**Background**

We build special machines for car seat plants. Finished seats are still checked for creases, stains and bad seams by eye, and results differ between shifts. We want our own inspection cell: three six-axis collaborative arms with camera heads, around a stopping place for a guided cart that carries two seats. We expect to sell about twenty cells a year. It is a middle-priced machine, and the first must be running at a customer's plant soon.

**Goals**

- See the front and the back of both seats, one cart a minute.
- Each arm carries 12 kg at 1,100 mm from its shoulder axis to the tool face, so that customers can fit other tools later.
- Tool face to ISO 9409-1-50-4-M6. Arms sealed to IP54, with no cable outside them up to the tool face.
- The arms never start with a person among them.
- An operator outside can see results, type and stop the cell.

**Constraints**

- The cell fits a space 2.5 m wide, 1.7 m along the cart's way and 2.9 m high, with everything that stands out from it. The cart drives straight through.
- The cart belongs to the line: 370 by 780 mm, deck at 240 mm, 300 kg deck load, two upright 20 mm pins, 20 mm high and 530 mm apart along its length.
- A seat weighs 21 kg and is about 850 mm high, 480 wide and 550 deep. Two tapered pins under it, 16 mm in front and 20 mm behind, stand 210 mm apart and 19 mm long. The thick one has a 9 mm cross hole.
- Supply 230 V, at most 2,000 W. Electrical equipment to EN 60204-1.
- Where a person can reach a moving arm, either the distances of ISO 13855 or limits on force and speed must protect them.
- Indoor factory hall, dusty, three shifts.

---

**Two seats and three arms in a tunnel**

The first question is how the seats stand. One behind the other, both facing along the cart's way, they take 2 × 550 = 1,100 mm plus room for a camera between them, and the guards also have to fit into 1.7 m. I turn both seats sideways, so they stand shoulder to shoulder on a 490 by 960 mm pallet. All fronts then look left and all backs look right.

That also places the arms. An arm on the left can't inspect a back: its camera would have to reach over 1 m across and then round the seat. So two arms stand on the left, 710 mm apart, for the fronts with their cushion, backrest and headrest, and one on the right does both backs.

Hanging the arms from the roof would free the floor, but three arms of about 33 kg would then swing on a light frame. I stand them on two floor cabinets, which I need anyway for the controllers. Each cabinet is 336 mm wide, with 260 mm between its legs for a controller of 235. With a passage of 1,254 mm between the frames this makes 1,926 mm.

The arms' feet stand at 950 mm. Seats directly on the cart's deck would be mostly hidden between the cabinets, so a box pallet and a welded fixture lift them to 936 mm. The pallet, fixtures and seats weigh about 70 + 20 + 42 = 132 kg, well under the cart's 300.

The cabinets are welded from 38.1 mm square steel tube with a 15.88 mm top plate. A left cabinet of about 240 kg would tip alone if both its arms stretched inward with full load: 2 × 277 = 554 N m, less 2 × 46 × 9.81 × 0.065 = 59 because the arms stand 65 mm inside its feet, against 240 × 9.81 × 0.145 = 341. So a portal of 40 mm slotted aluminium profile ties the two cabinets together, and also carries cladding, roof and guards. At twenty cells a year, sawn profile and laser-cut sheet need no tooling.

**Six joints from three sizes**

Stretched level, an arm measures 680 + 450 + 92 = 1,222 mm from shoulder axis to tool face. The load asks 12 × 9.81 × 1.222 = 144 N m of the shoulder. I estimate the arm's own weight with its camera head at 132 more, so about 277 in all. The elbow lifts 12 × 9.81 × 0.542 = 64 N m plus about 28, so 92. The wrist's bend axis sees 12 × 9.81 × 0.092 = 11 and a little for the hand.

Three sizes, each used twice, cover this:

| Joints | Load, N m | Motor × ratio × 0.8 | Rated | Peak | Bearing, tilt |
|---|---|---|---|---|---|
| J1, J2 | 277 | 3.5 × 120 × 0.8 = 336 | 281 | 411 | 440 |
| J3, J4 | 92 | 1.24 × 100 × 0.8 = 99 | 99 | 204 | 155 |
| J5, J6 | about 12 | 0.35 × 100 × 0.8 = 28 | 24 | 54 | 60 |

J1 stands upright and only accelerates the arm. With about 30 kg m² its 281 N m give 9 rad/s². J4 holds the load at most hypot(96, 92) = 133 mm off its axis, which is 16 N m, but its bearing carries the whole forearm. That is why it is a medium joint. It sits at the elbow, in line with the forearm. A third joint at the wrist could be smaller, but would add another 96 mm of offset where the hand works in the 387 mm between cabinet and cushion.

The reducers are strain wave gears, because they are short and leave a hole through the middle. For the shoulder a plain size 32 bears only about 216 N m on average, and size 40 needs a 135 mm seat, more than my whole housing of 126. The high-torque series of size 32 bears 281.

Each housing is a T: the output at one end, a cap at the other, and a side port for the neighbour. There are 120 a year of each size. Milling from solid turns most of the block into chips, and a die costs too much for this number, so they are sand cast in A356 and then bored and milled.

The neighbours must be joined without reaching inside a full housing. Ten hexagon screws stand in the port, the other flange passes over them with keyholes, twists 14°, and a flat spanner tightens them through a groove. Two radial keys then carry the torque, at 411 / 0.0485 / 2 = 4.2 kN each in the large size. Inside, three hardened dowels take the peak torque from cup to flange: 411 / 0.022 / 3 = 6.2 kN on 28 mm², or 220 MPa. A rubber band and a slit PTFE ring close the groove, and a gasket closes the cap.

The brake is a pin that drops between four spokes on the motor's shaft. It is lighter than a friction brake, but the shoulder can sag up to 90° / 120 = 0.75° first, 16 mm at a stretched hand. The spoked wheel slips on its shaft, at 3.4, 1.1 and 0.4 N m in the three sizes, to keep a sudden stop from breaking teeth.

The links are turned aluminium tubes, 108 mm tapering to 86 and 92 to 72.

**Wires that twist, and a camera that thinks**

A 48 V pair, a CAN pair and an Ethernet pair run from board to board through hollow shafts with 20, 13 and 9 mm bores. Rubber bushes grip them at both ends of each joint, and the loose silicone wires between take the twist. At 10 Mbit/s a raw picture of 12 megapixels would take about 12 × 8 / 10 = 10 s, so the camera judges its own views. The heads weigh about 1 kg: 730 g of bought devices and a milled bracket.

**A tunnel that a person can enter**

The aisles beside the seats are wide enough to stand in, and the cart must come and go. Muting the light curtains for the cart would let someone walk in beside it. So I never mute them: any break holds the arms still, and two radar sensors under the roof must then find the tunnel motionless for 10 s. Stop buttons cut the 48 V.

The curtains' beams stand 145 mm off the frame, at least 150 mm from the arms. At 2,000 mm/s for a hand, and with beams close enough to catch a finger, that covers a total stopping time of only 150 / 2000 = 75 ms. A 300 ms stop needs 500 mm, because beyond that distance the standard counts 1,600 mm/s, but never less than 500. That is 350 more at each end, which the space doesn't allow. Parts of an arm above about 1.4 m can also be reached over the top beam at 1.91 m, and for that the standard asks more than 150 mm however fast the arm stops. The arms' force and speed limits have to protect people there.

**Building and opening it**

Joints are filled and tested on the bench. The cabinets are welded, tapped and fitted out, and the arms are coupled from the base outward while the wires are threaded. Then the portal goes up, the looms are laid while the cabinets are open, and panels and doors follow. For service a joint's cap comes off with three screws, and the left cabinet has four doors. The right cabinet's cables part at plugs in the front of the roof, for transport.

**Verdicts**

Where I say from here on that something must change, the model below doesn't have it yet. The arms' top speed, their unproven weight and missing hard stops, the gap over the light curtains, the cabinets' filters and seals, the large and medium joints' slipping wheels and the tool socket hold up its release.

- Space: met. 2,189 mm wide from keyboard tray to rear curtain, 1,522 deep over the curtains, 2,582 high with the signal tower.
- One cart a minute: 10 s of waiting and 5.3 s of arm moves leave about 45 s for the cart and the pictures. To be tested on a line.
- Fronts and backs seen: to be tested with real seats.
- 12 kg at 1,100 mm: not shown yet. With the load's centre on the tool face I get at most 130 + 132 = 262 N m of 281 at the shoulder and 92 of 99 at the elbow, too close while the arm's weight is an estimate. The elbow allows a centre about 60 mm further out. At full stretch the shoulder needs 277, so only gentle moves are allowed there. Both shoulder figures exceed its reducer's life rating at full speed, about 169 N m, so constant heavy work cuts its life to about (169 / 262)³, a quarter. The elbow's 92 also exceed its reducer's rating of about 87 a little. The arm's weight has to be worked out part by part before release, and confirmed on a scale.
- Tool face: met, with its locating pin already pressed in, so a tool needs the hole for it. No outside cable up to the face: missed by 21 mm, because the camera's cable plugs into the tool flange's side. The socket must move to the middle of the tool face, sunk below its recess so that closed tools still fit; the plug's room beside the camera has to be worked out, and a tool that uses the socket needs an opening for it. IP54: to be tested.
- Dusty hall: missed for the cabinets, which cool through open slots and need regular cleaning. Filter fans and filtered outlets must replace the slots, sized for the heat inside, and the gaps round floor, doors and cables must be sealed. The end panels have no drain holes, which would let in dust as well.
- Three shifts: not shown. A cart a minute makes up to 1,440 cycles a day, so the twisting wires' life has to be tested, and the reducers' worked out for the real cycle.
- No start with a person inside: to be tested, above all the radar's view behind the seats.
- Operator's place: met, with screen, keyboard and buttons on the left wall. The screen's middle is at 1.45 m, because 1.73 would be high for short people.
- Cart and seats: met at their nominal sizes. Cone sockets take the cart's pins if the pins' distance and the sockets' differ by no more than 0.5 mm, so the buyer has still to give the cart's tolerance; a hole, a slot and a spring latch take each seat's.
- Power: met by calculation. Lasting use is 3 × 500 W for the arms and 180 W at 24 V, about 1.7 kW. In peaks an arm may take 30 A at 48 V for 2 s, which would make 30 × 48 + 2 × 500 + 180 = 2,620 W. So each arm controller caps its mains draw at 550 W, which makes 3 × 550 + 180 = 1,830 W and leaves 170 for the filter fans, but slows lifts with full load; the peaks are still to be measured.
- EN 60204-1: missed while dust gets to the switchgear through slots and gaps; the rest is to be tested. A lockable isolator is on the left cabinet's rear end.
- ISO 13855: missed for any stop over 75 ms, and for shorter ones too if the curtains can't catch a finger or a hand reaches over them. A higher field or a fixed sheet must close the gap up to the fascia at 2.15 m. Force and speed limits: to be measured with each tool, and the arms' top speed must come down until the forces are safe. The 45 s above leave time for slower moves.
- Middle price and an early first cell: not shown. Parts and work have to be costed, and delivery times asked for.

Four more weak spots are mine. The joints have no hard stops, so only software keeps the wires from being overtwisted. Stops that still allow each joint its range must be added, and their room worked out. And the parked arms clear the passing seats by an estimated 120 mm at the nearest, which the first cell has to confirm. J4's bearing takes 155 N m of tilt though J3 can give 204, and J4's own peak would load the wrist's small keys with 204 / 0.0305 / 2 = 3.3 kN each, so the controller limits both to 155. It can't do so once a brake pin has dropped, and the gear's friction then adds to the braking, so the medium joints' spoked wheels slip at 1.1 N m: below 155 × 0.8 / 100 = 1.24, and above the elbow's 99 / 100 = 0.99. Whether their tolerance rings slip that evenly has to be tested, and the small keys have to be worked out for 155 N m. In the large joints the same friction turns 3.4 N m into 3.4 × 120 / 0.8 = 510, over the reducer's 411 and J1's bearing's 440. Their wheels must slip earlier, but still hold 277 / 120 = 2.3 N m and stop a loaded arm, and that torque has to be worked out.

design.py (build123d, millimetres) builds the pieces and their assembly, and ends with product, the parts list, where each made piece names the folder of its shop programs. Its other words: bodies: what moves as one, the first standing still; joins: how the copies of a body hold; joints: a tree, each at 0 in the pose drawn; stops: copies that meet at the end of a range; couples: gears, screws, belts and cables; springs: their two ends; order: each copy with the way it comes from, and how far; show: about six seconds of the product at work; carries: the load of its use; yearly: how many are made in a year; spec: the ratings, loads, sizes and flows of such a product; drives: what moves each axis; tools: tool points with their payload; harnesses: wires and cables with their ends, holds and runs, cut to length. Part 1 of 5:

FILE: design.py
"""Seat inspection cell: two cabinets, a portal and three six-axis collaborative arms with camera heads."""

from functools import cache
from math import asin, copysign, cos, degrees, hypot, radians, sin
from types import SimpleNamespace

from build123d import *


# ---------------------------------------------------------------- standards
PITCH = {2: 0.4, 2.5: 0.45, 3: 0.5, 4: 0.7, 5: 0.8, 6: 1, 8: 1.25, 12: 1, 16: 2, 20: 1.5}
FINE = (12, 20)  # the threads of panel sockets
CORE = {2: 1.6, 2.5: 2.05, 3: 2.5, 4: 3.3, 5: 4.2, 6: 5, 8: 6.8, 12: 11, 16: 14, 20: 18.5}
CLEAR = {2: 2.4, 2.5: 2.9, 3: 3.4, 4: 4.5, 5: 5.5, 6: 6.6, 8: 9}
COUNTERBORE = {3: 6, 4: 7.5, 5: 9, 6: 10.5, 8: 14}
SINK = 2.24  # ISO 10642 head, in diameters
POINT = 0.182  # a 140 degree drill point, in diameters
BEARINGS = {6801: (12, 21, 5), 6803: (17, 26, 5), 6805: (25, 37, 7), 6807: (35, 47, 7)}
BEARING_GRAMS = {6801: (2, 4), 6803: (3, 5), 6805: (8, 14), 6807: (10, 19)}  # inner and outer ring
WASHERS = {3: (7, 0.5), 4: (9, 0.8), 5: (10, 1)}  # ISO 10673 type N: across and thick
SNUG = 0.012  # interference on diameter under a bearing's ring
FLOAT, CLOSE, SLIP, BOND, EASY = 0.01, 0.024, 0.04, 0.06, 0.1  # clearances on diameter
DOWEL_SEAT, DOWEL_HOLE = 5.97, 6.03  # reamed for ISO 2338 6 m6: pressed, and free
DOWEL_GRIP, REAM_STOCK = 0.02, 0.2  # on diameter: a hardened dowel's seat under its size, and what a reamer takes
LEAD_IN = 0.5


# ---------------------------------------------------------------- joints
class JointSize:
    """One size of joint. z runs from the output face toward the cap, and the side port looks along +x."""

    def __init__(self, **sizes):
        vars(self).update(sizes)
        self.flange_r = self.port_r - 1
        self.room_r = self.r - WALL
        self.shoulder_z = self.gear_z + self.seal_plate
        self.floor_z = self.web_z + BEARINGS[self.rear_bearing][2] + BEARING_LIP
        self.board_z = self.floor_z + LOWER_PILLAR
        self.tether_z = self.board_z + BOARD + UPPER_PILLAR
        self.boss_at, self.pillar_at = self.r - 8, self.r - 8.5
        self.channel_at = self.room_r - self.channel_d / 2 - 0.2
        self.lead_at = self.room_r - LEAD_POCKET / 2 - self.lead_inset
        self.fix_seat_z = self.shoulder_z + 2 * self.screw - self.fix_length
        self.out_seat_z = self.out_screw + 0.2 - PILOT
        self.nose_z, self.dowel_z = self.mouth_z + NOSE, self.cup_z + self.hub - 0.2 - self.dowel_length
        self.taper_z = self.port_z - self.port_r - 1
        self.stack_z = self.web_z - END_WINDING
        self.groove_z, self.groove_radii = self.shoulder_z - self.winding_groove, (self.rotor_d / 2, self.stator_d / 2 - 1)
        self.wave_z, self.wave_bore = self.gear_z - self.spline, self.shaft_d - 1
        self.star_r, self.ring_z = self.star_seat / 2 + SLIP_RING + STAR_WALL, self.floor_z + 3.2
        self.retainer_z = self.tether_z + TETHER + SPACER
        self.shaft_bush_z = self.retainer_z + RETAINER + 1 - BUSH
        self.coupling_depth = self.coupling_length - self.plate - WASHERS[self.screw][1] + 2 * PITCH[self.screw]
        self.key_at = self.neck_r + 1.5
        self.key_length = self.flange_r - BAND_SQUEEZE - self.key_at


WALL, PILOT, RECESS, BEARING_LIP = 4, 2, 3, 2
LOWER_PILLAR, UPPER_PILLAR, BOARD, TETHER = 8, 12, 1.6, 0.61
END_WINDING, LEAD_POCKET, SEAL_WIDTH, ENCODER_HEIGHT = 4, 12, 4, 7
SPIGOT, BOSS_R, BOSS_BLEND, BUSH = 2.5, 3.5, 4, 6
NOSE, NOSE_RELIEF = 2, 0.3
RING_READER, RING_GAP = 1.2, 0.5  # the height of the chip under the board, and its air gap to the magnet ring
SHAFT_BUSH, BUSH_ROOM = 8.5, 0.5  # the retainer's hole passes a JST GH 4 plug, 7.5 across corners
MOUTH_TAPER = 1.5
GASKET_SHEET, GASKET = 1.5, 1.2  # squeezed by a fifth when the cap's skirt lands on the housing
DRIVE_FLAT, END_FLOAT = 0.6, 0.3
CAP_STEP, CAP_EDGE, CAP_ROOF = 3.5, 5, 3.5
BRAKE_STROKE, BRAKE_FEET = 3, ((5.5, -9), (5.5, 9))
KEY_ANGLES = (0, 180)
COUPLING_ANGLES = [angle for angle in range(0, 360, 30) if angle not in KEY_ANGLES]
KEYHOLE_TWIST, KEYHOLE_EYE = 14, {3: 7.5, 4: 9.5, 5: 10.5}
BAND, BAND_SQUEEZE = 2.5, 0.5
RING, RING_RIM, RING_SLIT = 1.5, 0.9, 0.8
SPACER, RETAINER, HUB_COLLAR, HUB_LIP = 4, 1.52, 3.5, 0.6
SPRING_D, SPRING_WIRE, SPRING_FITTED = 6, 0.3, 5.5
FIX_ANGLES = [22.5 + 45 * k for k in range(8)]
OUT_ANGLES, OUT_DOWEL_ANGLES = [30 + 60 * k for k in range(6)], (60, 180, 300)
BOSS_ANGLES, PILLAR_ANGLES, ENCODER_ANGLES = (60, 180, 300), (37, 157, 277), (97, 217, 337)
BRAKE_ANGLE, LEAD_ANGLE, RIBBON_ANGLE, SHAFT_PLUG_ANGLE, BRAKE_PLUG_ANGLE = 112, 243, 312, 192, 64
BUS_SPREAD = 6  # a bus link's supply terminal and data socket stand so far to either side of its way
SPOKE, SPOKE_BLEND, STAR_WALL, SLIP_RING = 4, 3.2, 2.5, 0.5
SPOKE_ANGLES = [BRAKE_ANGLE + 45 + 90 * k for k in range(4)]

# Full payload at full level reach is the corner of the load diagram: the controller lowers the acceleration there so that the peak torque is kept.
LARGE = JointSize(
    name="Large", r=63, port_r=57, port_z=76, port_x=68, mouth_z=12, rim_z=138, top_z=162, crown_r=42,
    plate=5, neck_r=40, keyhole_at=48.5, screw=5, coupling_length=14, key=6, out_screw=8, out_at=21, out_length=35,
    dowel=6, dowel_at=22, dowel_length=26,
    gear=32, gear_kind="high-torque cup type", seat_r=57, fix_at=51, fix_length=60, cup_z=29, gear_z=69, spline=14, cup_r=40.5, hub_r=27, hub=5, clamp=9, race_r=38.5, roller=7,
    seal_plate=6, winding_groove=2.5, seal_d=52, web_z=108, stator_d=92, rotor_d=70, rotor_length=28, shaft_d=42, star_seat=32, cable_bore=20,
    front_bearing=6805, rear_bearing=6807, brake_at=40, ring_r=26, encoder_r=23, channel_d=11, bush_bore=4.5, port_hole=(22, 7), lead_inset=3.5, lead_notch=4.5,
    ratio=120, motor_nm=3.5, motor_rpm=2400, motor_amps=16.5, rated=281, peak=411, tilt=440, slip=3.4, plug="VH", plug_at=35, fuse_amps=(),
    grams=dict(stator=540, rotor=350, spline=460, cup=110, wave=260, outer=1150, inner=520))
MEDIUM = JointSize(
    name="Medium", r=52, port_r=47, port_z=60, port_x=56, mouth_z=10, rim_z=114, top_z=138, crown_r=35,
    plate=4, neck_r=32, keyhole_at=39.5, screw=4, coupling_length=12, key=5, out_screw=6, out_at=15, out_length=30,
    dowel=5, dowel_at=16, dowel_length=20,
    gear=25, gear_kind="high-torque cup type", seat_r=45, fix_at=40, fix_length=50, cup_z=24, gear_z=55, spline=11, cup_r=31.5, hub_r=20, hub=4, clamp=7, race_r=31, roller=5,
    seal_plate=5, winding_groove=2.5, seal_d=37, web_z=85, stator_d=69, rotor_d=50, rotor_length=20, shaft_d=30, star_seat=22, cable_bore=13,
    front_bearing=6803, rear_bearing=6805, brake_at=32, ring_r=21, encoder_r=19, channel_d=11, bush_bore=3.8, port_hole=(19, 6), lead_inset=3.5, lead_notch=2,
    ratio=100, motor_nm=1.24, motor_rpm=3000, motor_amps=7.5, rated=99, peak=204, tilt=155, slip=1.1, plug="VH", plug_at=27, fuse_amps=(),
    grams=dict(stator=250, rotor=130, spline=250, cup=60, wave=140, outer=680, inner=260))
SMALL = JointSize(
    name="Small", r=40, port_r=37, port_z=52, port_x=44, mouth_z=8, rim_z=95, top_z=119, crown_r=26,
    plate=3, neck_r=24, keyhole_at=31, screw=3, coupling_length=10, key=3, out_screw=4, out_at=11, out_length=25,
    dowel=3, dowel_at=12, dowel_length=16,
    gear=17, gear_kind="cup type", seat_r=35, fix_at=31, fix_length=40, cup_z=19, gear_z=44, spline=8, cup_r=21.5, hub_r=15, hub=3, clamp=5, race_r=24, roller=3,
    seal_plate=5, winding_groove=0, seal_d=32, web_z=70, stator_d=50, rotor_d=31, rotor_length=14, shaft_d=25, star_seat=16, cable_bore=9,
    front_bearing=6801, rear_bearing=6803, brake_at=24, ring_r=16, encoder_r=15, channel_d=9.5, bush_bore=3.2, port_hole=(16, 3), lead_inset=1, lead_notch=2,
    ratio=100, motor_nm=0.35, motor_rpm=3000, motor_amps=2.2, rated=24, peak=54, tilt=60, slip=0.4, plug="XH", plug_at=20.5, fuse_amps=(5, 2.5),
    grams=dict(stator=115, rotor=25, spline=135, cup=28, wave=45, outer=360, inner=120))
AXES = (LARGE, LARGE, MEDIUM, MEDIUM, SMALL, SMALL)
LIMITS = (360, 175, 175, 175, 360, 360)
SPEEDS = (120, 120, 120, 180, 180, 180)

# ---------------------------------------------------------------- links
UPPER_ARM, FOREARM = 680, 450
BASE_R, BASE_HEIGHT, BASE_DRUM, BASE_FOOT, BASE_BOLTS, BASE_POCKET = 79, 36, 28, 10, 69, 20
BASE_ANGLES, DOWEL_ANGLES = (45, 135, 225, 315), (90, 270)
BASE_WEB, BASE_HOLLOW_R = 12, 58
COLLAR, TUBE_SPIGOT = 4, 20
TUBE_SEAM, TUBE_SEAM_DEPTH = 2, 0.6  # the ring where a tube's taper ends
TUBE_SCREW_ANGLES = (45, 135, 225, 315)
UPPER_TUBE = UPPER_ARM - sum(j.port_x + j.mouth_z + COLLAR for j in (LARGE, MEDIUM))
UPPER_ROOT_R, UPPER_TIP_R, UPPER_TAPER = 54, 43, 330
UPPER_BORE, UPPER_SEAT = 76.2, 78
FORE_SPAN = FOREARM - MEDIUM.port_z - SMALL.port_x
FORE_TUBE = FORE_SPAN - SMALL.mouth_z - COLLAR
FORE_ROOT_R, FORE_TIP_R, FORE_TAPER = 46, 36, 210
FORE_BORE, FORE_SEAT = 63.5, 2 * MEDIUM.neck_r
TOOL_R, TOOL_LENGTH, TOOL_FLOOR = 38, 40, 14
TOOL_CIRCLE, TOOL_PILOT, TOOL_ANGLES = 25, 31.5, (45, 135, 225, 315)  # ISO 9409-1-50-4-M6
TOOL_SOCKET_Z, TOOL_SOCKET, TOOL_SOCKET_THREAD, TOOL_SOCKET_HEAD, TOOL_SPOT_FACE = -19, 14, 12, 4, 17  # push-pull socket size 1, M12 x 1
BRACKET, BRACKET_R, BRACKET_ARM, BRACKET_SIDE = 10, 33, 40, 118
CAMERA, CAMERA_X, CAMERA_LENGTH = 29, 30, 42
CAMERA_Z = -BRACKET - CAMERA / 2
CAMERA_SCREWS, SENSOR_SCREWS, LIGHT_SCREWS = ((44, -10), (44, 10), (66, 0)), ((0, BRACKET_SIDE - 33), (0, BRACKET_SIDE - 10)), (-12, 12)
LIGHT, LIGHT_X, LIGHT_DEPTH, LIGHT_LUG = 144, 83, 20, (24, 12)


# where each arm stands, and the angles of J1 to J6 as drawn
ARM_X = 715
ARMS = {"front": ((-ARM_X, -305), (-10, 42, -136, -66, 7, -112)),
        "rear": ((-ARM_X, 405), (-77, 14, 89, -24, -101, 112)),
        "right": ((ARM_X, 80), (148, 32, -151, -77, -125, 148))}

# ---------------------------------------------------------------- cabinets: sizes are those of the left one, the right one is turned round
HALF_WIDTH, HALF_PASSAGE, HALF_DEPTH = 963, 627, 598
TUBE, TUBE_WALL, SHEET, PLATE = 38.1, 6.35, 1.52, 3.04
FRAME_BOTTOM, FRAME_TOP, TOP, ADAPTER = 100, 925, 15.88, 9.53
CABINET, CABINET_X, FRAME_HEIGHT = HALF_WIDTH - HALF_PASSAGE, -(HALF_WIDTH + HALF_PASSAGE) / 2, FRAME_TOP - FRAME_BOTTOM
DECK_Z = FRAME_TOP + TOP
MOUNT_Z = DECK_Z + ADAPTER
LEG_X, LEG_Y = (CABINET - TUBE) / 2, HALF_DEPTH - TUBE / 2
BAY_Y, LONG_RAIL, CROSS_RAIL = LEG_Y / 2, LEG_Y - TUBE, CABINET - 2 * TUBE
RAIL_Z = (FRAME_BOTTOM + TUBE / 2, FRAME_TOP - TUBE / 2)
SIDE_SCREWS, END_SCREWS, DECK_SCREWS, RAIL_SCREW = (-200, 200), (-70, 70), (-100, 100), 235
FOOT_PLATE, FOOT_INSET, FOOT_R = (90, 50, 19.05), 4, 32
ADAPTER_SIZE, ADAPTER_SHIFT = (290, 180), -58
ADAPTER_SCREWS = [(x, y) for x in (-180, -100) for y in (-70, 70)]
DOWEL_SLOT = 8  # one of the base's dowels stands in a hole, the other in a slot that points at it
PLUG_WELL = 90  # under each base, with room for fingers round the M23 plug's nut
SPARE_TAPS = [(x, y) for x in (-7, 87) for y in range(50, 401, 50)]  # two rows of M6 in the right top, for lamps and gauges
RISER_Y = -505
CABLE_PORTS, CABLE_PORT = {-1: ((-98, RISER_Y), (-98, 285)), 1: ((-98, -RISER_Y),)}, 50
SLOT = 16
SOCKET_SLOTS, END_SLOTS, SIDE_SLOTS = (76, 84, 3, 55, 5), (70, 117, 2, 74, 10), (100, 130, 4, 74, 10)  # length, pitch and columns, pitch and rows
TOP_SLOT_Z, PANEL_BOTTOM = 854, FRAME_BOTTOM + 6
SOCKET_FRAME, SOCKET_Z, SOCKET_PITCH = (136, 448), 364, 200
SOCKET_SCREWS = [(x, z) for x in (-35, 35) for z in (-74, 74)]  # housing size 48B
POWER_INSERT, DATA_INSERT, SOCKET_FACE, INSERT_BACK = (52, 118), (72, 104), 26, -12
POWER_CODE, CODE_PIN, CODE_DEPTH = (-40, 0), 8, 16  # each hood has a coding pin, and only its own socket has a bush there
DATA_CODE, JACK, JACK_Y, COUPLER = (-28, -42), (11.9, 8.5, 14), -38, (16, 18, 8)  # RJ45, IEC 60603-7
FRAME_SCREWS, BLIND_PLUG, BLIND_PLUG_AT = ((-32, SOCKET_Z), (0, SOCKET_Z)), 12, (22, SOCKET_Z)
ISOLATOR_AT, ISOLATOR, ISOLATOR_FRONT, ISOLATOR_COLLAR = (32, 820), (50, 56, 62), (88, 10), (32, 22)
ISOLATOR_SCREWS, PANEL_TAB = [(x, y) for x in (-34, 34) for y in (-34, 34)], (-50, 70)
DOOR_WIDTH, DOOR_BOTTOM, DOOR_TOP, DOOR_RETURN, DOOR_GAP, DOOR_LAP = 265, 130, 895, 12, 3, 12
HINGE_Z, HINGE_R, LOCK_AT = (258, 740), 5, (225, 862)
CAM_PLAY, DOOR_TAB, LEG_TAB_Z = 0.7, (70, 500), 600
DOOR_PULL, DOOR_GRIP_X = (22, 100), DOOR_WIDTH - 25
STIFFENER_X, STIFFENER_DEPTH, STIFFENER_LIP, STIFFENER_LENGTH = (96, 194), 26, 16, 730
EARTH_BAR, EARTH_BAR_X, EARTH_BAR_SCREWS, EARTH_BAR_LUGS = (110, 20, 5), 425, (-15, 15), (-45, 45)
FLOOR_WIDTH, FLOOR, BACKPLATE_WIDTH, BACKPLATE = 246, 6.35, 520, 4.76
CONTROLLER, CONTROLLER_Y = (235, 410, 307), 255
CONTROLLER_SCREWS = [(x, y) for x in (-90, 90) for y in (-217, 217)]
DIN_Z, DIN_LENGTH, DIN_Y, DIN_SCREWS = (815, 535), 300, -100, (-142, 142)
RAILS = ((BAY_Y + DIN_Y, DIN_Z[0]), (BAY_Y + DIN_Y, DIN_Z[1]), (DIN_Y - BAY_Y, DIN_Z[0]))
COMPUTER_AT, COMPUTER_SCREWS = (165, 535), [(y, z) for y in (-85, 85) for z in (-30, 30)]
TRUNK_Z, TRUNK_OFF, SADDLE_Y = 675, 50, (-235, 60)
EARTH_SCREW, CLIP_HEIGHT = (0, -525), 9
CLIP_X = (-850, -280, 280, 850)
SWITCHGEAR = {"Breaker block": (108, 0, -75), "Power supply": (50, 0, 5), "Fuse block": (27, 0, 45.5), "Safety controller": (68, 0, 95),
              "Logic controller": (110, 1, -70), "Network switch": (110, 1, 70), "Radar controller": (105, 2, -50)}  # width, rail and place on it

# ---------------------------------------------------------------- walls and roof
PROFILE, PROFILE_SLOT, PROFILE_LIP, PROFILE_FLOOR = 40, 8.2, 4.3, 12.2  # 40 x 40 with slot 8
SLOT_NUT = ((-4, -1), (-4, -PROFILE_LIP), (-6.5, -PROFILE_LIP), (-6.5, -8.5), (6.5, -8.5), (6.5, -PROFILE_LIP), (4, -PROFILE_LIP), (4, -1))
ROOF_Z, FASCIA_BOTTOM, MID_RAIL_Z = 2378, 2150, 1700
WALL_X, POST_Y, UPRIGHT_Y = PROFILE / 2 - HALF_WIDTH, HALF_DEPTH - PROFILE / 2, 193
POSTS_Y = (-POST_Y, -UPRIGHT_Y, UPRIGHT_Y, POST_Y)
SILL_Z, HEAD_Z, BEAM_Z, LINTEL_Z = DECK_Z + PROFILE / 2, ROOF_Z - 1.5 * PROFILE, ROOF_Z - PROFILE / 2, FASCIA_BOTTOM + PROFILE / 2
POST = HEAD_Z - SILL_Z - PROFILE
BEAMS_Y = (-POST_Y, -PROFILE / 2, PROFILE / 2, POST_Y)
SILL_SCREWS, SEAT_DEPTH, PROFILE_PASS = (-480, 0, 480), 12.5, CLEAR[8]
CLADDING_Y, CLADDING_Z = (60, 220, 420, 530), (1300, 1650, 2000)
FASCIA_X, FASCIA_Z, ROOF_Y = (50, 218, 386, 554, 722, 890), (2220, 2280), (69, 184, 299, 414, 529)
WALL_CLIPS = ((UPRIGHT_Y, 1400), (POST_Y, 1180), (POST_Y, 1880), (-UPRIGHT_Y, 1180))
SILL_CLIP_Y = 440  # keeps the cables under the rear arm's shoulder
GUSSET, FOOT_GUSSET, GUSSET_WALL = (40, 40), (45, 80), 6
CURTAIN, CURTAIN_X, CURTAIN_Z, CURTAIN_EAR_X, MIRROR = (22, 28), 997, (150, 1990), 977, 1640
FIELD, FIELD_Z, FIELD_OFF, FIELD_WIDTH = 1620, 1100, 16, 12  # the beams, alike on unit and mirror, from 290 to 1910 over the floor
CURTAIN_SCREWS, LEG_SCREWS, POST_SCREWS = (-MIRROR / 2 - 12, MIRROR / 2 + 12), (182, 660), (1100, 1970)
WING_Z, WING_FOOT_Z, WING_FOOT, WING_SCREW_X = (250, 1950), (105, 2055), 37, HALF_WIDTH - 19.5
WING_OFF = 135  # the beams pass 145 off the frame: clear of the sockets, which stand out 127 with their hoods, and 150 from the arms at their nearest
TOWER_R, TOWER_Z, TOWER_LAMP, TOWER_POLE, TOWER_OUT, TOWER_BRACKET = 31, 2390, 44, 50, 24, 120
DESK_Y, SCREEN, SCREEN_Z, SCREEN_OFF = 320, (330, 380, 25), 1453, 30
VESA = [(y, z) for y in (-50, 50) for z in (-50, 50)]  # VESA 100
MOUNT_SCREWS = [(y, z) for y in (-95, 95) for z in (10, 55)]
TRAY, TRAY_Z, TRAY_ARM = (215, 400), 985, (105, 80)
TRAY_FOOT_Z = DOOR_TOP + 4
BUTTON_BOX, BUTTON_BOX_AT, BUTTON_SCREWS = (70, 283, 56), (560, 1112), ((-18, -120), (-18, 120))
BUTTON_Z = (60, 15, -30, -75, -115)
CLADDING_PORTS = ((DESK_Y, 1590), (DESK_Y, 1040), (542, 1080))
READER_X, SENSOR_X = 660, 445
READER_AIM, SENSOR_AIM = (300, -330, 1500), (215, -455, 805)  # the label on the front seat's back, and a free corner of the pallet's deck
RADAR, RADAR_X, RADAR_SCREWS, RADAR_PLUG_X = (124, 50), 380, (-72, 72), 30  # one over each aisle, looking down
STOP_BOX, STOP_BOX_Z, STOP_BOX_SCREWS = (38, 110, 44), 1400, (-64, 64)

# ---------------------------------------------------------------- cart, pallet and seats
CART, CART_Y, CART_CLEAR, CART_PINS = (370, 780, 240), -150, 45, (-380, 150)
CART_SEAM_Z, CART_SCREWS, BUMPER_SCREWS = 230, (-52, 52), (-150, 0, 150)
CART_WHEELS = [(x, y) for x in (-122, 122) for y in (-315, 0, 315)]
PALLET, PALLET_TOP, PALLET_WALL, PALLET_DECK = (490, 960), 805, 1.9, 9.53
SEAT_Y, SEAT_HALF, SEAT_Z, CUSHION_Z = 250, 210, 936, 1040
FIXTURE_X, FIXTURE_HALF, FIXTURE_R, FIXTURE_RAKE = (-195, 150), 130, 50, 20
FIXTURE_Z = PALLET_TOP + TOP
FIXTURE_SCREWS = [(x, y) for x in (-130, 50) for y in (-85, 85)]
SEAT_PINS, SEAT_PIN, SEAT_PIN_TAPER, PIN_PLAY = ((-120, 16), (90, 20)), 19, 14, 0.5  # place and size: a seat goes on one way only
LATCH, LATCH_X, LATCH_BOLT, LATCH_STROKE = (36, 20), 102, 8, 10
CART_PIN, CONE_MOUTH, CONE_DEPTH, CONE_SPIGOT, CONE_SOCKET = 20, 40, 12, 45, (49, 20)
# upholstery, section by section: place, half width, flat side, hollow of the middle, crest of the bolsters
CUSHION_ROWS = ((-240, 110, 1060, 1082, 1084), (-232, 145, 1047, 1096, 1099), (-212, 180, 1041, 1105, 1112), (-175, 204, 1040, 1104, 1122),
                (-120, 212, 1040, 1094, 1120), (-60, 212, 1040, 1082, 1108), (0, 208, 1040, 1073, 1092), (50, 195, 1040, 1067, 1079), (88, 175, 1042, 1064, 1068))
BACK_ROWS = ((1041, 165, 200, 135, 125), (1090, 185, 218, 132, 112), (1160, 202, 232, 141, 100), (1250, 206, 248, 156, 106), (1350, 202, 270, 182, 142),
             (1450, 192, 293, 202, 186), (1530, 178, 307, 218, 212), (1585, 155, 306, 238, 236), (1612, 125, 299, 260, 259), (1622, 90, 291, 274, 273))
HEAD_ROWS = ((1586, 45, 218, 200, 201), (1598, 75, 233, 187, 189), (1625, 96, 262, 175, 178), (1658, 104, 285, 169, 172), (1700, 104, 283, 170, 173),
             (1745, 96, 271, 181, 184), (1775, 76, 259, 203, 205), (1786, 45, 246, 222, 223))
SHIELD = ((-205, SEAT_Z), (165, SEAT_Z), (195, 985), (216, 1105), (200, 1140), (170, 1150), (135, 1135), (108, 1075), (70, CUSHION_Z), (-232, CUSHION_Z))
CUSHION_SEAMS, BACK_SEAMS, ARMREST_SEAM, SHIELD_SEAM, SEAM = (-120,), (1250, 1450), 20, ((120, SEAT_Z - 5), (178, 1160)), 3
CUSHION_SIDE_SEAM, BACK_SIDE_SEAM, HEAD_SIDE_SEAMS, ARMREST_LID = 188, 172, (55, 88), ((-92, 1140), (195, 1224))
SHOULDER_PAD, SHOULDER_PAD_HALF = ((186, 1385), (230, 1385), (250, 1540), (198, 1540)), 85
ARMREST = ((-80, 1082), (190, 1140), (190, 1243), (-88, 1162))

# ---------------------------------------------------------------- features
UP = (Align.CENTER, Align.CENTER, Align.MIN)
DOWN = (Align.CENTER, Align.CENTER, Align.MAX)
FLIP = Rot(180, 0, 0)


def polar(radius, angle, z=0):
    return radius * cos(radians(angle)), radius * sin(radians(angle)), z


def around(radius, angles, z=0):
    return [Pos(polar(radius, angle, z)) for angle in angles]


def facing(point, way):
    return Plane(point, z_dir=way).location


def half_section(*corners):
    """A turned piece's outline, as (radius, z) corners."""
    with BuildSketch(Plane.XZ) as section:
        with BuildLine():
            Polyline(*corners, close=True)
        make_face()
    return section.sketch


def ring_section(inner, outer, z0, z1):
    return half_section((inner, z0), (outer, z0), (outer, z1), (inner, z1))


def holes(places, d, depth):
    """Flat-bottomed or through holes, each into its place's -z."""
    with Locations(*places):
        Cylinder(d / 2, depth, align=DOWN, mode=Mode.SUBTRACT)


def drilled(places, d, depth):
    holes(places, d, depth)
    with Locations(*[at * Pos(0, 0, -depth) for at in places]):
        Cone(0, d / 2, POINT * d, align=DOWN, mode=Mode.SUBTRACT)


def tapped(places, d, depth):
    drilled(places, CORE[d], depth + 2 * PITCH[d])
    holes(places, d, depth)


def countersunk(places, d, depth):
    holes(places, CLEAR[d], depth)
    with Locations(*places):
        Cone(d / 2, SINK * d / 2, (SINK - 1) * d / 2, align=DOWN, mode=Mode.SUBTRACT)


def port(j):
    """The face of a joint's side port, z outward."""
    return Pos(j.port_x, 0, j.port_z) * Rot(0, 90, 0)


def brake_place(j):
    return Rot(0, 0, BRAKE_ANGLE) * Pos(j.brake_at, 0, j.floor_z)


def keyhole_flange(j):
    """Corners of a pilot and keyhole plate, up to the spanner groove's root."""
    pilot = j.neck_r - EASY / 2
    return [(pilot - LEAD_IN, -PILOT), (pilot, LEAD_IN - PILOT), (pilot, 0), (j.flange_r - LEAD_IN, 0), (j.flange_r, LEAD_IN),
            (j.flange_r, j.plate), (j.neck_r, j.plate)]


def keyholes(j):
    with BuildSketch() as slots:
        for angle in COUPLING_ANGLES:
            with BuildLine(mode=Mode.PRIVATE):
                path = CenterArc((0, 0), j.keyhole_at, angle, KEYHOLE_TWIST)
            SlotArc(path, CLEAR[j.screw])
            with Locations(polar(j.keyhole_at, angle + KEYHOLE_TWIST)):
                Circle(KEYHOLE_EYE[j.screw] / 2)
    return slots.sketch


def keyway(j, inset=0):
    """A radial keyway, shut toward the pilot and open at the rim; or a line that runs inset inside it."""
    length = j.key_length + 3 * j.key
    with BuildSketch() as slot:
        with Locations((j.key_at - 0.2 + length / 2, 0)):
            SlotOverall(length - 2 * inset, j.key + SLIP - 2 * inset)
    return slot.sketch


def keyways(j, face=Pos()):
    """Half of each key lies in either face of a coupling."""
    for angle in KEY_ANGLES:
        extrude(face * Rot(0, 0, angle) * keyway(j), (j.key + EASY) / 2, both=True, mode=Mode.SUBTRACT)


def coupling_seat(j, face=Pos()):
    tapped([face * at for at in around(j.keyhole_at, COUPLING_ANGLES)], j.screw, j.coupling_depth)
    keyways(j, face)


# ---------------------------------------------------------------- standard parts
@cache
def make_screw(standard, d, length):
    key = {2: 1.5, 2.5: 2, 3: 2.5, 4: 3, 5: 4, 6: 5, 8: 6}[d]
    r, tip = d / 2, 0.12 * d
    shank = [(0, -length), (r - tip, -length), (r, tip - length)]
    with BuildPart() as screw:
        if standard == "ISO4026":
            revolve(half_section(*shank, (r, 0), (0, 0)))
            with BuildSketch():
                RegularPolygon(0.26 * d, 6, major_radius=False)
            extrude(amount=-0.47 * d, mode=Mode.SUBTRACT)
        elif standard == "ISO4017":
            revolve(half_section(*shank, (r, 0), (0, 0)))
            flats, height = {3: (5.5, 2), 4: (7, 2.8), 5: (8, 3.5)}[d]
            with BuildSketch():
                RegularPolygon(flats / 2, 6, major_radius=False)
            extrude(amount=height)
        else:
            if standard == "ISO4762":
                head, top = {2: 3.8, 2.5: 4.5, 3: 5.5, 4: 7, 5: 8.5, 6: 10, 8: 13}[d] / 2, d
                revolve(half_section(*shank, (r, 0), (head, 0), (head, top), (0, top)))
            elif standard == "ISO7380":
                head, top, key = (0.95 if d < 6 else 0.875) * d, 0.55 * d, 0.78 * key
                revolve(half_section(*shank, (r, 0), (head, 0), (head, 0.15 * top), (0.42 * d, top), (0, top)))
            else:
                top, key = 0, 0.78 * key
                revolve(half_section(*shank, (r, (1 - SINK) * r), (SINK * r, 0), (0, 0)))
            with BuildSketch(Plane.XY.offset(top)):
                RegularPolygon(key / 2, 6, major_radius=False)
            extrude(amount=-0.4 * d, mode=Mode.SUBTRACT)
    return screw.part


@cache
def coupling_screw(j):
    """z = 0 is the face on which its captive washer bears."""
    across, thick = WASHERS[j.screw]
    with BuildPart() as screw:
        add(Pos(0, 0, thick) * make_screw("ISO4017", j.screw, j.coupling_length))
        Cylinder(across / 2, thick, align=UP)
    return screw.part


@cache
def coupling_key(j):
    with BuildPart() as key:
        with BuildSketch():
            with Locations((j.key_at + j.key / 2, 0)):
                Circle(j.key / 2)
                Rectangle(j.key_length - j.key / 2, j.key, align=(Align.MIN, Align.CENTER))
        extrude(amount=j.key / 2, both=True)
    return key.part


@cache
def make_spacer():
    with BuildPart() as spacer:
        revolve(ring_section(1.6, 3, 0, SPACER))
    return spacer.part


@cache
def make_nut(d):
    flats, height = {8: (13, 6.8), 16: (24, 14.8)}[d]
    with BuildPart() as nut:
        with BuildSketch():
            RegularPolygon(flats / 2, 6, major_radius=False)
            Circle(d / 2, mode=Mode.SUBTRACT)
        extrude(amount=height)
    return nut.part


@cache
def make_dowel(d=6, length=14):
    with BuildPart() as dowel:
        Cylinder(d / 2, length, align=UP)
        chamfer(dowel.edges().filter_by(GeomType.CIRCLE), d / 10)
    return dowel.part


@cache
def make_bearing_ring(number, outer):
    bore, outside, width = BEARINGS[number]
    race = bore / 2 + 0.16 * (outside - bore)
    with BuildPart() as ring:
        revolve(ring_section(race + 0.2, outside / 2, 0, width) if outer else ring_section(bore / 2, race, 0, width))
    return ring.part


@cache
def make_pillar(length):
    with BuildPart() as pillar:
        with BuildSketch():
            RegularPolygon(2.75, 6, major_radius=False)
        extrude(amount=length)
        Cylinder(1.5, 6, align=DOWN)
        holes([Pos(0, 0, length)], 3, 6.5)
    return pillar.part


# ---------------------------------------------------------------- joint pieces, each in three sizes
def cap_room(j, inset=0):
    """The room for brake and board, with three ribs that take the cap's screws; or a line that runs inset inside its wall."""
    wall, rib, blend = j.room_r - inset, BOSS_R + inset, BOSS_BLEND - inset
    spread = 2 * degrees(asin((BOSS_R + BOSS_BLEND) / 2 / j.boss_at))
    with BuildSketch() as room:
        with BuildLine():
            for angle in BOSS_ANGLES:
                middle = Vector(polar(j.boss_at, angle))
                before, after = (middle + (Vector(polar(j.boss_at, angle + side * spread)) - middle).normalized() * rib for side in (-1, 1))
                RadiusArc(polar(wall, angle - spread), before, -blend)
                ThreePointArc(before, polar(j.boss_at - rib, angle), after)
                RadiusArc(after, polar(wall, angle + spread), -blend)
                CenterArc((0, 0), wall, angle + spread, 120 - 2 * spread)
        make_face()
    return room.sketch


def housing_skin(j, stock=0):
    taper = j.taper_z - j.mouth_z
    with BuildPart() as skin:
        with Locations(Pos(0, 0, j.taper_z) * Rot(0, 0, 180)):
            Cylinder(j.r, j.rim_z - j.taper_z + stock, align=UP)
            Cone(j.r - MOUTH_TAPER * (1 + stock / taper), j.r, taper + stock, align=DOWN)
        with Locations(port(j) * Pos(0, 0, stock)):
            Cylinder(j.port_r, j.port_x + stock, align=DOWN)
    return skin.part


def housing_bores(j):
    """Corners of the seats for reducer, stator and rear bearing, from the output end."""
    stator, (_, outside, width) = j.stator_d / 2 + BOND / 2, BEARINGS[j.rear_bearing]
    seat = (outside + CLOSE) / 2
    return [(j.seat_r + LEAD_IN, j.mouth_z), (j.seat_r, j.mouth_z + LEAD_IN), (j.seat_r, j.shoulder_z),
            (stator + LEAD_IN, j.shoulder_z), (stator, j.shoulder_z + LEAD_IN), (stator, j.stack_z), (j.stator_d / 2 - 1, j.stack_z),
            (j.stator_d / 2 - 1, j.web_z), (seat + LEAD_IN, j.web_z), (seat, j.web_z + LEAD_IN), (seat, j.web_z + width),
            (seat - 1.5, j.web_z + width), (seat - 1.5, j.floor_z)]


def housing(j):
    with BuildPart() as part:
        add(housing_skin(j))
        revolve(half_section((0, j.mouth_z), *housing_bores(j), (0, j.floor_z)), mode=Mode.SUBTRACT)
        revolve(ring_section(j.r - WALL / 2, j.r + 1, j.rim_z - SPIGOT, j.rim_z), mode=Mode.SUBTRACT)
        extrude(Pos(0, 0, j.floor_z) * cap_room(j), j.rim_z - j.floor_z, dir=(0, 0, 1), mode=Mode.SUBTRACT)
        # ways for the bus from the side port, and for the motor's leads
        holes([Pos(j.channel_at, 0, j.floor_z)], j.channel_d, j.floor_z - j.port_z - 3)
        holes(around(j.lead_at, [LEAD_ANGLE], j.floor_z), LEAD_POCKET, j.floor_z - j.stack_z + 2)
        holes([port(j)], 2 * j.neck_r, RECESS)
        holes([port(j) * Pos(-j.port_hole[1], 0)], j.port_hole[0], j.port_x - j.channel_at + 2)
        coupling_seat(j, port(j))
        tapped([at * FLIP for at in around(j.fix_at, FIX_ANGLES, j.shoulder_z)], j.screw, 2.5 * j.screw)
        tapped(around(j.boss_at, BOSS_ANGLES, j.rim_z), 3, 11)
        tapped(around(j.pillar_at, PILLAR_ANGLES, j.floor_z), 3, 7)
        tapped([brake_place(j) * Pos(at) for at in BRAKE_FEET], 2.5, 5)
    return part.part


def cap_bores(j):
    """Corners of the cap's turned inside, from the skirt to the crown; the room between its ribs is milled."""
    seat, skirt, roof = j.rim_z + GASKET, j.rim_z - SPIGOT, j.top_z - CAP_STEP - CAP_ROOF
    rebate, ribs = j.r - WALL / 2 + 0.15, j.boss_at - BOSS_R - 0.3
    return [(rebate + LEAD_IN, skirt), (rebate, skirt + LEAD_IN), (rebate, seat), (ribs, seat), (ribs, roof), (j.crown_r - 2, roof), (j.crown_r - 6, j.top_z - 2.5)]


def cap(j):
    seat, shoulder = j.rim_z + GASKET, j.top_z - CAP_STEP
    with BuildPart() as part:
        revolve(half_section((0, j.top_z), (j.crown_r - 2, j.top_z), (j.crown_r, shoulder), (j.r, shoulder), (j.r, j.rim_z - SPIGOT), *cap_bores(j), (0, j.top_z - 2.5)))
        fillet(part.edges().filter_by(GeomType.CIRCLE).filter_by_position(Axis.Z, shoulder - 0.1, shoulder + 0.1).sort_by(SortBy.RADIUS)[-1], CAP_EDGE - 0.5)
        extrude(Pos(0, 0, seat) * cap_room(j), shoulder - CAP_ROOF - seat, dir=(0, 0, 1), mode=Mode.SUBTRACT)
        countersunk(around(j.boss_at, BOSS_ANGLES, shoulder), 3, shoulder - seat)
    return part.part


def cap_gasket(j):
    """Runs round the rim and round each of the cap's screws."""
    with BuildPart() as part:
        with BuildSketch():
            Circle(j.r - WALL / 2)
            with Locations(*around(j.boss_at, BOSS_ANGLES)):
                Circle(CLEAR[3] / 2, mode=Mode.SUBTRACT)
        extrude(amount=GASKET_SHEET)
        extrude(cap_room(j, 0.5), GASKET_SHEET, dir=(0, 0, 1), mode=Mode.SUBTRACT)
    return part.part


def dowel_places(j, z):
    return around(j.dowel_at, OUT_DOWEL_ANGLES, z)


def output_flange(j):
    """Its nose bears on the floor of the roller bearing's recess, right under the screws; the shoulder round the nose stands clear."""
    bore, nose, shoulder = j.cable_bore / 2, j.hub_r + 2 - SLIP / 2, j.mouth_z - NOSE_RELIEF
    with BuildPart() as part:
        revolve(half_section((bore, 1.5 - PILOT), (bore + 1.5, -PILOT), *keyhole_flange(j), (j.neck_r, shoulder), (nose, shoulder),
                             (nose, j.nose_z - LEAD_IN), (nose - LEAD_IN, j.nose_z), (bore + LEAD_IN, j.nose_z), (bore, j.nose_z - LEAD_IN)))
        holes(dowel_places(j, j.nose_z), j.dowel - DOWEL_GRIP, j.nose_z - j.dowel_z)
        drilled(dowel_places(j, j.nose_z), j.dowel - REAM_STOCK, j.nose_z - j.dowel_z + 1)
        extrude(keyholes(j), j.plate, dir=(0, 0, 1), mode=Mode.SUBTRACT)
        keyways(j)
        mouths = [at * FLIP for at in around(j.out_at, OUT_ANGLES, -PILOT)]
        holes(mouths, CLEAR[j.out_screw], j.cup_z)
        holes(mouths, COUNTERBORE[j.out_screw], j.out_seat_z + PILOT)
    return part.part


def output_shaft(j):
    """Clamps the flexible cup, guards the cables and turns the absolute encoder. The rotor's front bearing floats on it."""
    (ring_d, _, width), bore, clamp_z = BEARINGS[j.front_bearing], j.cable_bore / 2, j.cup_z + j.hub
    seat, collar, tube = (ring_d - FLOAT) / 2, ring_d / 2 + 1.2, ring_d / 2 - 0.25
    start, seat_z, seat_end, end = j.nose_z + 0.5, j.wave_z - END_FLOAT, j.wave_z + width + 1, j.tether_z + HUB_COLLAR
    with BuildPart() as part:
        revolve(half_section((bore, start + LEAD_IN), (bore + LEAD_IN, start), (seat - LEAD_IN, start), (seat, start + LEAD_IN), (seat, clamp_z),
                             (j.hub_r, clamp_z), (j.hub_r, clamp_z + j.clamp), (collar, clamp_z + j.clamp), (collar, seat_z), (seat, seat_z),
                             (seat, seat_end), (tube, seat_end + 1), (tube, end - 0.3), (tube - 0.3, end), (bore + LEAD_IN, end), (bore, end - LEAD_IN)))
        holes(around(j.out_at, OUT_ANGLES, clamp_z + j.clamp), j.out_screw, j.clamp)
    return part.part


def rotor_shaft(j):
    """Located by its rear bearing. A flat drives the wave generator, and the lip seal runs on a hardened track."""
    (tube, front_d, front_w), (rear_d, _, rear_w) = BEARINGS[j.front_bearing], BEARINGS[j.rear_bearing]
    start, end, bore, seat = j.wave_z, j.floor_z + 6, tube / 2 + 0.5, (front_d - SNUG) / 2
    nose, body, journal, star = (j.wave_bore - FLOAT) / 2, j.shaft_d / 2, (rear_d + SNUG) / 2, j.star_seat / 2
    with BuildPart() as part:
        revolve(half_section((front_d / 2 + 0.3, start), (nose - 0.3, start), (nose, start + LEAD_IN), (nose, j.gear_z - 1), (body - 0.1, j.gear_z - 1),
                             (body, j.gear_z - 0.5), (body, j.stack_z), (body + 1.5, j.stack_z), (body + 1.5, j.stack_z + 2),
                             (rear_d / 2 + 1.2, j.stack_z + 2), (rear_d / 2 + 1.2, j.web_z), (journal, j.web_z), (journal, j.web_z + rear_w - 0.6),
                             (star, j.web_z + rear_w), (star, j.ring_z - LEAD_IN), (star - 0.2, j.ring_z), (star - 0.5, j.ring_z),
                             (star - 0.5, end - 0.3), (star - 0.8, end), (bore, end), (bore, start + front_w + 1),
                             (front_d / 2 - 1.2, start + front_w + 1), (front_d / 2 - 1.2, start + front_w), (seat, start + front_w), (seat, start + 0.3)))
        with Locations((0, nose - DRIVE_FLAT, start)):
            Box(j.shaft_d, 2, j.spline - 1, align=(Align.CENTER, Align.MIN, Align.MIN), mode=Mode.SUBTRACT)
    return part.part


def seal_plate(j):
    """The end winding of the large and the medium stator reaches into a groove in its face, which leaves room for a longer stack."""
    outer, seat = j.seat_r - EASY / 2, j.seal_d / 2
    with BuildPart() as part:
        revolve(half_section((seat + LEAD_IN, j.gear_z), (outer, j.gear_z), (outer, j.shoulder_z - LEAD_IN), (outer - LEAD_IN, j.shoulder_z),
                             (j.shaft_d / 2 + 1, j.shoulder_z), (j.shaft_d / 2 + 1, j.gear_z + SEAL_WIDTH), (seat, j.gear_z + SEAL_WIDTH), (seat, j.gear_z + LEAD_IN)))
        if j.winding_groove:
            revolve(ring_section(*j.groove_radii, j.groove_z, j.shoulder_z), mode=Mode.SUBTRACT)
        holes(around(j.fix_at, FIX_ANGLES, j.shoulder_z), CLEAR[j.screw], j.seal_plate)
    return part.part


def brake_star(j):
    """Between two spokes the pin has 70 degrees or more to fall in: 3.9 ms at full speed, twice what it needs to pass its chamfer."""
    bore, nose, start, tip = j.star_seat / 2 + SLIP_RING, BEARINGS[j.rear_bearing][0] / 2 + 1.2, j.floor_z - BEARING_LIP, j.brake_at + 1
    with BuildPart() as part:
        with BuildSketch(Plane.XY.offset(j.floor_z + 1)) as spokes:
            Circle(j.star_r + 0.5)
            with PolarLocations(tip, len(SPOKE_ANGLES), SPOKE_ANGLES[0]):
                Rectangle(2 * (tip - bore), SPOKE)
            fillet([v for v in spokes.vertices() if abs(hypot(v.X, v.Y) - j.star_r - 0.5) < 0.01 and abs(v.Y) > 0.01], SPOKE_BLEND)
            Circle(tip, mode=Mode.INTERSECT)
            Circle(bore + 1, mode=Mode.SUBTRACT)
        extrude(amount=2)
        revolve(half_section((bore + 0.3, start), (nose, start), (j.star_r, start + 0.5), (j.star_r, j.floor_z + 3), (bore + 0.3, j.floor_z + 3),
                             (bore, j.floor_z + 2.7), (bore, start + 0.3)))
    return part.part

def driver_board(j):
    with BuildPart() as part:
        with BuildSketch() as outline:
            Circle(j.room_r - 0.8)
            with Locations(*around(j.boss_at + 2.5, BOSS_ANGLES)):
                Circle(BOSS_R + 3.5, mode=Mode.SUBTRACT)
            notch = j.channel_d + 2 * BUSH_ROOM  # the cable bush goes straight down through it
            for angle, inner, width in ((0, j.channel_at - notch / 2, notch), (LEAD_ANGLE, j.lead_at - j.lead_notch, 9)):
                with PolarLocations(inner + 20, 1, angle):
                    SlotOverall(40, width, mode=Mode.SUBTRACT)
            with PolarLocations(j.brake_at + 14, 1, BRAKE_ANGLE):
                RectangleRounded(40, 14, 1.5, mode=Mode.SUBTRACT)
            Circle(BEARINGS[j.front_bearing][0] / 2 + 0.75, mode=Mode.SUBTRACT)
            with Locations(*around(j.pillar_at, PILLAR_ANGLES)):
                Circle(1.6, mode=Mode.SUBTRACT)
        extrude(outline.sketch, BOARD)
    return part.part


def flexible_plate(j):
    """Keeps the absolute encoder from turning, and lets it follow the shaft."""
    with BuildPart() as part:
        with BuildSketch():
            Circle(j.encoder_r + 0.5)
            with PolarLocations(j.pillar_at / 2, len(PILLAR_ANGLES), PILLAR_ANGLES[0]):
                SlotCenterToCenter(j.pillar_at, 7)
            with PolarLocations((j.encoder_r + j.pillar_at - 6) / 2, len(PILLAR_ANGLES), PILLAR_ANGLES[0]):
                SlotOverall(j.pillar_at - j.encoder_r - 2, 3, mode=Mode.SUBTRACT)
            Circle(BEARINGS[j.front_bearing][0] / 2 + 3, mode=Mode.SUBTRACT)
            with Locations(*around(j.pillar_at, PILLAR_ANGLES)):
                Circle(CLEAR[3] / 2, mode=Mode.SUBTRACT)
            with Locations(*around(j.encoder_r - 2.5, ENCODER_ANGLES)):
                Circle(CLEAR[2] / 2, mode=Mode.SUBTRACT)
        extrude(amount=TETHER)
    return part.part


def cable_retainer(j):
    """Holds the bus on the axis over the output shaft, so that its twist ends here and not in the board's terminals."""
    with BuildPart() as part:
        with BuildSketch():
            Circle(SHAFT_BUSH / 2 + 3.5)
            with PolarLocations(j.pillar_at / 2, len(PILLAR_ANGLES), PILLAR_ANGLES[0]):
                SlotCenterToCenter(j.pillar_at, 7)
            Circle(SHAFT_BUSH / 2, mode=Mode.SUBTRACT)
            with Locations(*around(j.pillar_at, PILLAR_ANGLES)):
                Circle(CLEAR[3] / 2, mode=Mode.SUBTRACT)
        extrude(amount=RETAINER)
    return part.part


def sliding_ring(j):
    """Thin and slit, so that it is sprung round the neck once the coupling is tight."""
    top = j.mouth_z - 0.1
    with BuildPart() as part:
        revolve(half_section((j.flange_r - 1.5, top - RING), (j.flange_r, top - RING), (j.flange_r, top - RING_RIM), (j.flange_r + BAND, top - RING_RIM),
                             (j.flange_r + BAND, top), (j.flange_r - 1.5, top)))
        with Locations((j.flange_r, 0, top)):
            Box(4 * BAND, RING_SLIT, 6, mode=Mode.SUBTRACT)
    return part.part


def band(j):
    with BuildPart() as part:
        revolve(ring_section(j.flange_r - BAND_SQUEEZE, j.flange_r + BAND, 0, j.mouth_z - 0.1 - RING_RIM + BAND_SQUEEZE))
    return part.part


def roller_race(j, way):
    """Corners of the V raceway for the crossed rollers: way 1 in the outer ring, -1 with the rollers on the inner."""
    r, z, half = j.race_r + 0.1 * way, (j.mouth_z + j.cup_z) / 2, j.roller * sin(radians(45))
    return [(r, z - half), (r + half, z), (r, z + half)]


@cache
def roller_outer_ring(j):
    start, end = j.mouth_z + 0.5, j.wave_z
    with BuildPart() as part:
        revolve(half_section((j.race_r + 0.1, start), *roller_race(j, 1), (j.race_r + 0.1, j.cup_z - 1), (j.cup_r + 3.5, j.cup_z - 1), (j.cup_r + 3.5, end),
                             (j.seat_r - FLOAT / 2, end), (j.seat_r - FLOAT / 2, start)))
        mouths = [at * FLIP for at in around(j.fix_at, FIX_ANGLES, start)]
        holes(mouths, CLEAR[j.screw], end - start)
        holes(mouths, COUNTERBORE[j.screw], j.fix_seat_z - start)
    return part.part


@cache
def roller_inner_ring(j):
    bore = BEARINGS[j.front_bearing][0] / 2
    with BuildPart() as part:
        revolve(half_section((j.race_r - 0.1, j.mouth_z), *roller_race(j, -1), (j.race_r - 0.1, j.cup_z), (bore, j.cup_z), (bore, j.nose_z),
                             (j.hub_r + 2, j.nose_z), (j.hub_r + 2, j.mouth_z)))
        holes(around(j.out_at, OUT_ANGLES, j.cup_z), CLEAR[j.out_screw], j.cup_z)
        holes(dowel_places(j, j.cup_z), j.dowel + BOND, j.cup_z)
    return part.part


@cache
def circular_spline(j):
    with BuildPart() as part:
        revolve(ring_section(j.cup_r + 0.1, j.seat_r - FLOAT / 2, j.wave_z, j.gear_z))
        holes(around(j.fix_at, FIX_ANGLES, j.gear_z), CLEAR[j.screw], j.spline)
    return part.part


@cache
def flexspline(j):
    bore, top = BEARINGS[j.front_bearing][0] / 2, j.gear_z - 1
    with BuildPart() as part:
        revolve(half_section((bore, j.cup_z), (j.hub_r, j.cup_z), (j.hub_r, j.cup_z + 1), (j.cup_r, j.cup_z + 1), (j.cup_r, top), (j.cup_r - 0.6, top),
                             (j.cup_r - 0.6, j.cup_z + 1.6), (j.hub_r, j.cup_z + 1.6), (j.hub_r, j.cup_z + j.hub), (bore, j.cup_z + j.hub)))
        holes(around(j.out_at, OUT_ANGLES, j.cup_z + j.hub), CLEAR[j.out_screw], j.hub)
        holes(dowel_places(j, j.cup_z + j.hub), j.dowel + BOND, j.hub)
    return part.part


@cache
def wave_generator(j):
    with BuildPart() as part:
        revolve(ring_section(j.wave_bore / 2, j.cup_r - 0.7, j.wave_z, j.gear_z - 1))
        with Locations((0, j.wave_bore / 2 - DRIVE_FLAT + BOND, j.wave_z)):
            Box(j.shaft_d / 2, 2, j.spline - 1, align=(Align.CENTER, Align.MIN, Align.MIN))
    return part.part


@cache
def stator(j):
    inner, outer, start, end = j.rotor_d / 2 + 0.5, j.stator_d / 2, j.groove_z + 0.5, j.web_z - 0.5
    with BuildPart() as part:
        revolve(ring_section(inner, outer, start + 3, j.stack_z))
        revolve(ring_section(inner + 1, outer - 2, start, end))
    return part.part


@cache
def rotor(j):
    """Magnets on a steel yoke; the large and the medium one come on an aluminium hub that is bored to the shaft."""
    with BuildPart() as part:
        revolve(ring_section((j.shaft_d + BOND) / 2, j.rotor_d / 2, j.stack_z - j.rotor_length, j.stack_z))
    return part.part


@cache
def lip_seal(j):
    lip, outer, z = j.shaft_d / 2, j.seal_d / 2, j.gear_z
    with BuildPart() as part:
        revolve(half_section((outer, z), (outer, z + SEAL_WIDTH), (lip + 0.8, z + SEAL_WIDTH), (lip, z + 1.2), (lip, z + 0.8), (lip + 0.9, z + 0.5),
                             (lip + 1.6, z + 3), (outer - 1, z + 3), (outer - 1, z)))
    return part.part


@cache
def cable_bush(j):
    bore, outer = j.bush_bore / 2, j.channel_d / 2 + 0.1
    with BuildPart() as part:
        revolve(half_section((bore, 0), (outer - LEAD_IN, 0), (outer, 1), (outer, BUSH), (bore, BUSH)))
    return part.part


@cache
def shaft_bush(j):
    """Its tapered nose stands clear in the mouth of the output shaft."""
    bore, outer = j.bush_bore / 2, SHAFT_BUSH / 2 + 0.1
    with BuildPart() as part:
        revolve(half_section((bore, 0), (bore + 1, 0), (outer, BUSH / 2), (outer, BUSH - 1), (outer + 1, BUSH - 1), (outer + 1, BUSH), (bore, BUSH)))
    return part.part


@cache
def tolerance_ring(j):
    with BuildPart() as part:
        revolve(ring_section(j.star_seat / 2 - 0.01, j.star_seat / 2 + SLIP_RING + 0.01, j.floor_z - BEARING_LIP, j.floor_z + 3))
    return part.part


@cache
def encoder_ring(j):
    with BuildPart() as part:
        revolve(ring_section((j.star_seat - 1 + BOND) / 2, j.ring_r, j.ring_z, j.board_z - RING_READER - RING_GAP))
    return part.part


@cache
def absolute_encoder(j):
    with BuildPart() as part:
        revolve(ring_section(BEARINGS[j.front_bearing][0] / 2 + 2.1, j.encoder_r, j.tether_z - ENCODER_HEIGHT, j.tether_z))
        holes(around(j.encoder_r - 2.5, ENCODER_ANGLES, j.tether_z), 2, 5)
    return part.part


def hub_screws(j):
    collar = BEARINGS[j.front_bearing][0] / 2 + 2.75
    return [facing(polar(collar, angle, j.tether_z + 2), polar(1, angle)) for angle in PILLAR_ANGLES[::2]]


@cache
def encoder_hub(j):
    """Its lip stops on the output shaft's end, and two set screws in its collar hold it."""
    seat, start, end = BEARINGS[j.front_bearing][0] / 2, j.tether_z - ENCODER_HEIGHT, j.tether_z + HUB_COLLAR
    bore, lip = seat - 0.25 + SLIP / 2, j.cable_bore / 2 + 0.3
    with BuildPart() as part:
        revolve(half_section((bore, start), (seat + 2, start), (seat + 2, j.tether_z + 0.2), (seat + 2.75, j.tether_z + 0.2), (seat + 2.75, end + HUB_LIP),
                             (lip, end + HUB_LIP), (lip, end), (bore, end)))
        holes(hub_screws(j), 2.5, 3.2)
    return part.part


@cache
def make_brake_solenoid():
    with BuildPart() as part:
        with BuildSketch(Plane.XZ):
            with BuildLine():
                Polyline((3, 0), (8, 0), (8, 27), (-5, 27), (-5, 15), (4.5, 15), (4.5, 5.5), (-5, 5.5), (-5, 4), (3, 4), close=True)
            make_face()
        extrude(amount=6, both=True)
        with Locations((BRAKE_FEET[0][0], 0, 0)):
            Box(5, 24, 2, align=UP)
        holes([Pos(*at, 2) for at in BRAKE_FEET], CLEAR[2.5], 2)
        holes([Pos(0, 0, 23)], 4.1, 20)
    return part.part


@cache
def make_brake_pin():
    """Drawn withdrawn, as when the arm has power."""
    with BuildPart() as part:
        revolve(half_section((0, 3.5), (1.5, 3.5), (2, 4), (2, 8.5), (3.5, 8.5), (3.5, 9.5), (2, 9.5), (2, 23), (0, 23)))
    return part.part


@cache
def make_brake_spring():
    with BuildPart() as part:
        revolve(ring_section(SPRING_D / 2 - SPRING_WIRE, SPRING_D / 2, 0, SPRING_FITTED))
    return part.part


# ---------------------------------------------------------------- base, tubes and tool flange
@cache
def make_base():
    j = LARGE
    with BuildPart() as part:
        revolve(half_section((BASE_HOLLOW_R, 0), (BASE_R - 1, 0), (BASE_R, 1), (BASE_R, BASE_DRUM), (j.r - 2, BASE_HEIGHT), (j.neck_r + LEAD_IN, BASE_HEIGHT),
                             (j.neck_r, BASE_HEIGHT - LEAD_IN), (j.neck_r, BASE_WEB), (10, BASE_WEB), (10, 2), (BASE_HOLLOW_R, 2)))
        with BuildSketch(Plane.XY.offset(BASE_FOOT)):
            with PolarLocations(BASE_BOLTS + 10, len(BASE_ANGLES), BASE_ANGLES[0]):
                SlotCenterToCenter(20, BASE_POCKET)
        extrude(amount=BASE_HEIGHT, mode=Mode.SUBTRACT)
        holes(around(BASE_BOLTS, BASE_ANGLES, BASE_FOOT), CLEAR[8], BASE_FOOT)
        holes([at * FLIP for at in around(BASE_BOLTS, DOWEL_ANGLES)], DOWEL_SEAT, 8)
        drilled([at * FLIP for at in around(BASE_BOLTS, DOWEL_ANGLES)], 5.8, 9)
        coupling_seat(j, Pos(0, 0, BASE_HEIGHT))
    return part.part


@cache
def make_base_socket():
    with BuildPart() as part:
        revolve(half_section((0, 9), (10, 9), (10, 0), (14, 0), (14, -4), (11.5, -4), (11.5, -20), (0, -20)))
    return part.part


def radial(radius, z):
    return [facing(polar(radius, angle, z), polar(1, angle)) for angle in TUBE_SCREW_ANGLES]


def tube_flange_radii(j):
    return (FORE_SEAT if j is SMALL else UPPER_SEAT) / 2 - BOND / 2, min(j.neck_r - 4, 31)


def tube_flange(j):
    spigot, bore = tube_flange_radii(j)
    shoulder, outer = j.mouth_z + COLLAR, j.flange_r + BAND
    end = shoulder + TUBE_SPIGOT
    with BuildPart() as part:
        revolve(half_section((bore, 1 - PILOT), (bore + 1, -PILOT), *keyhole_flange(j), (j.neck_r, j.mouth_z), (outer, j.mouth_z), (outer, shoulder - 2),
                             (outer - 2, shoulder), (spigot, shoulder), (spigot, end - 1), (spigot - 1, end), (bore + 1, end), (bore, end - 1)))
        extrude(keyholes(j), j.plate, dir=(0, 0, 1), mode=Mode.SUBTRACT)
        keyways(j)
        holes(radial(spigot, shoulder + TUBE_SPIGOT / 2), 4, spigot - bore + 1)
    return part.part


def upper_tube_screws():
    return radial(UPPER_ROOT_R - 0.7, TUBE_SPIGOT / 2), radial(UPPER_TIP_R - 0.3, UPPER_TUBE - TUBE_SPIGOT / 2)


def forearm_tube_screws():
    return radial(FORE_TIP_R - 0.3, TUBE_SPIGOT / 2 - FORE_TUBE)


def sunk_in_tube(places):
    holes(places, CLEAR[4], 20)
    with Locations(*[at * Pos(0, 0, 1) for at in places]):
        Cone(2, SINK * 2 + 1, SINK * 2 - 1, align=DOWN, mode=Mode.SUBTRACT)


def tube_seam(radius, z):
    revolve(ring_section(radius - TUBE_SEAM_DEPTH, radius + 1, z - TUBE_SEAM / 2, z + TUBE_SEAM / 2), mode=Mode.SUBTRACT)
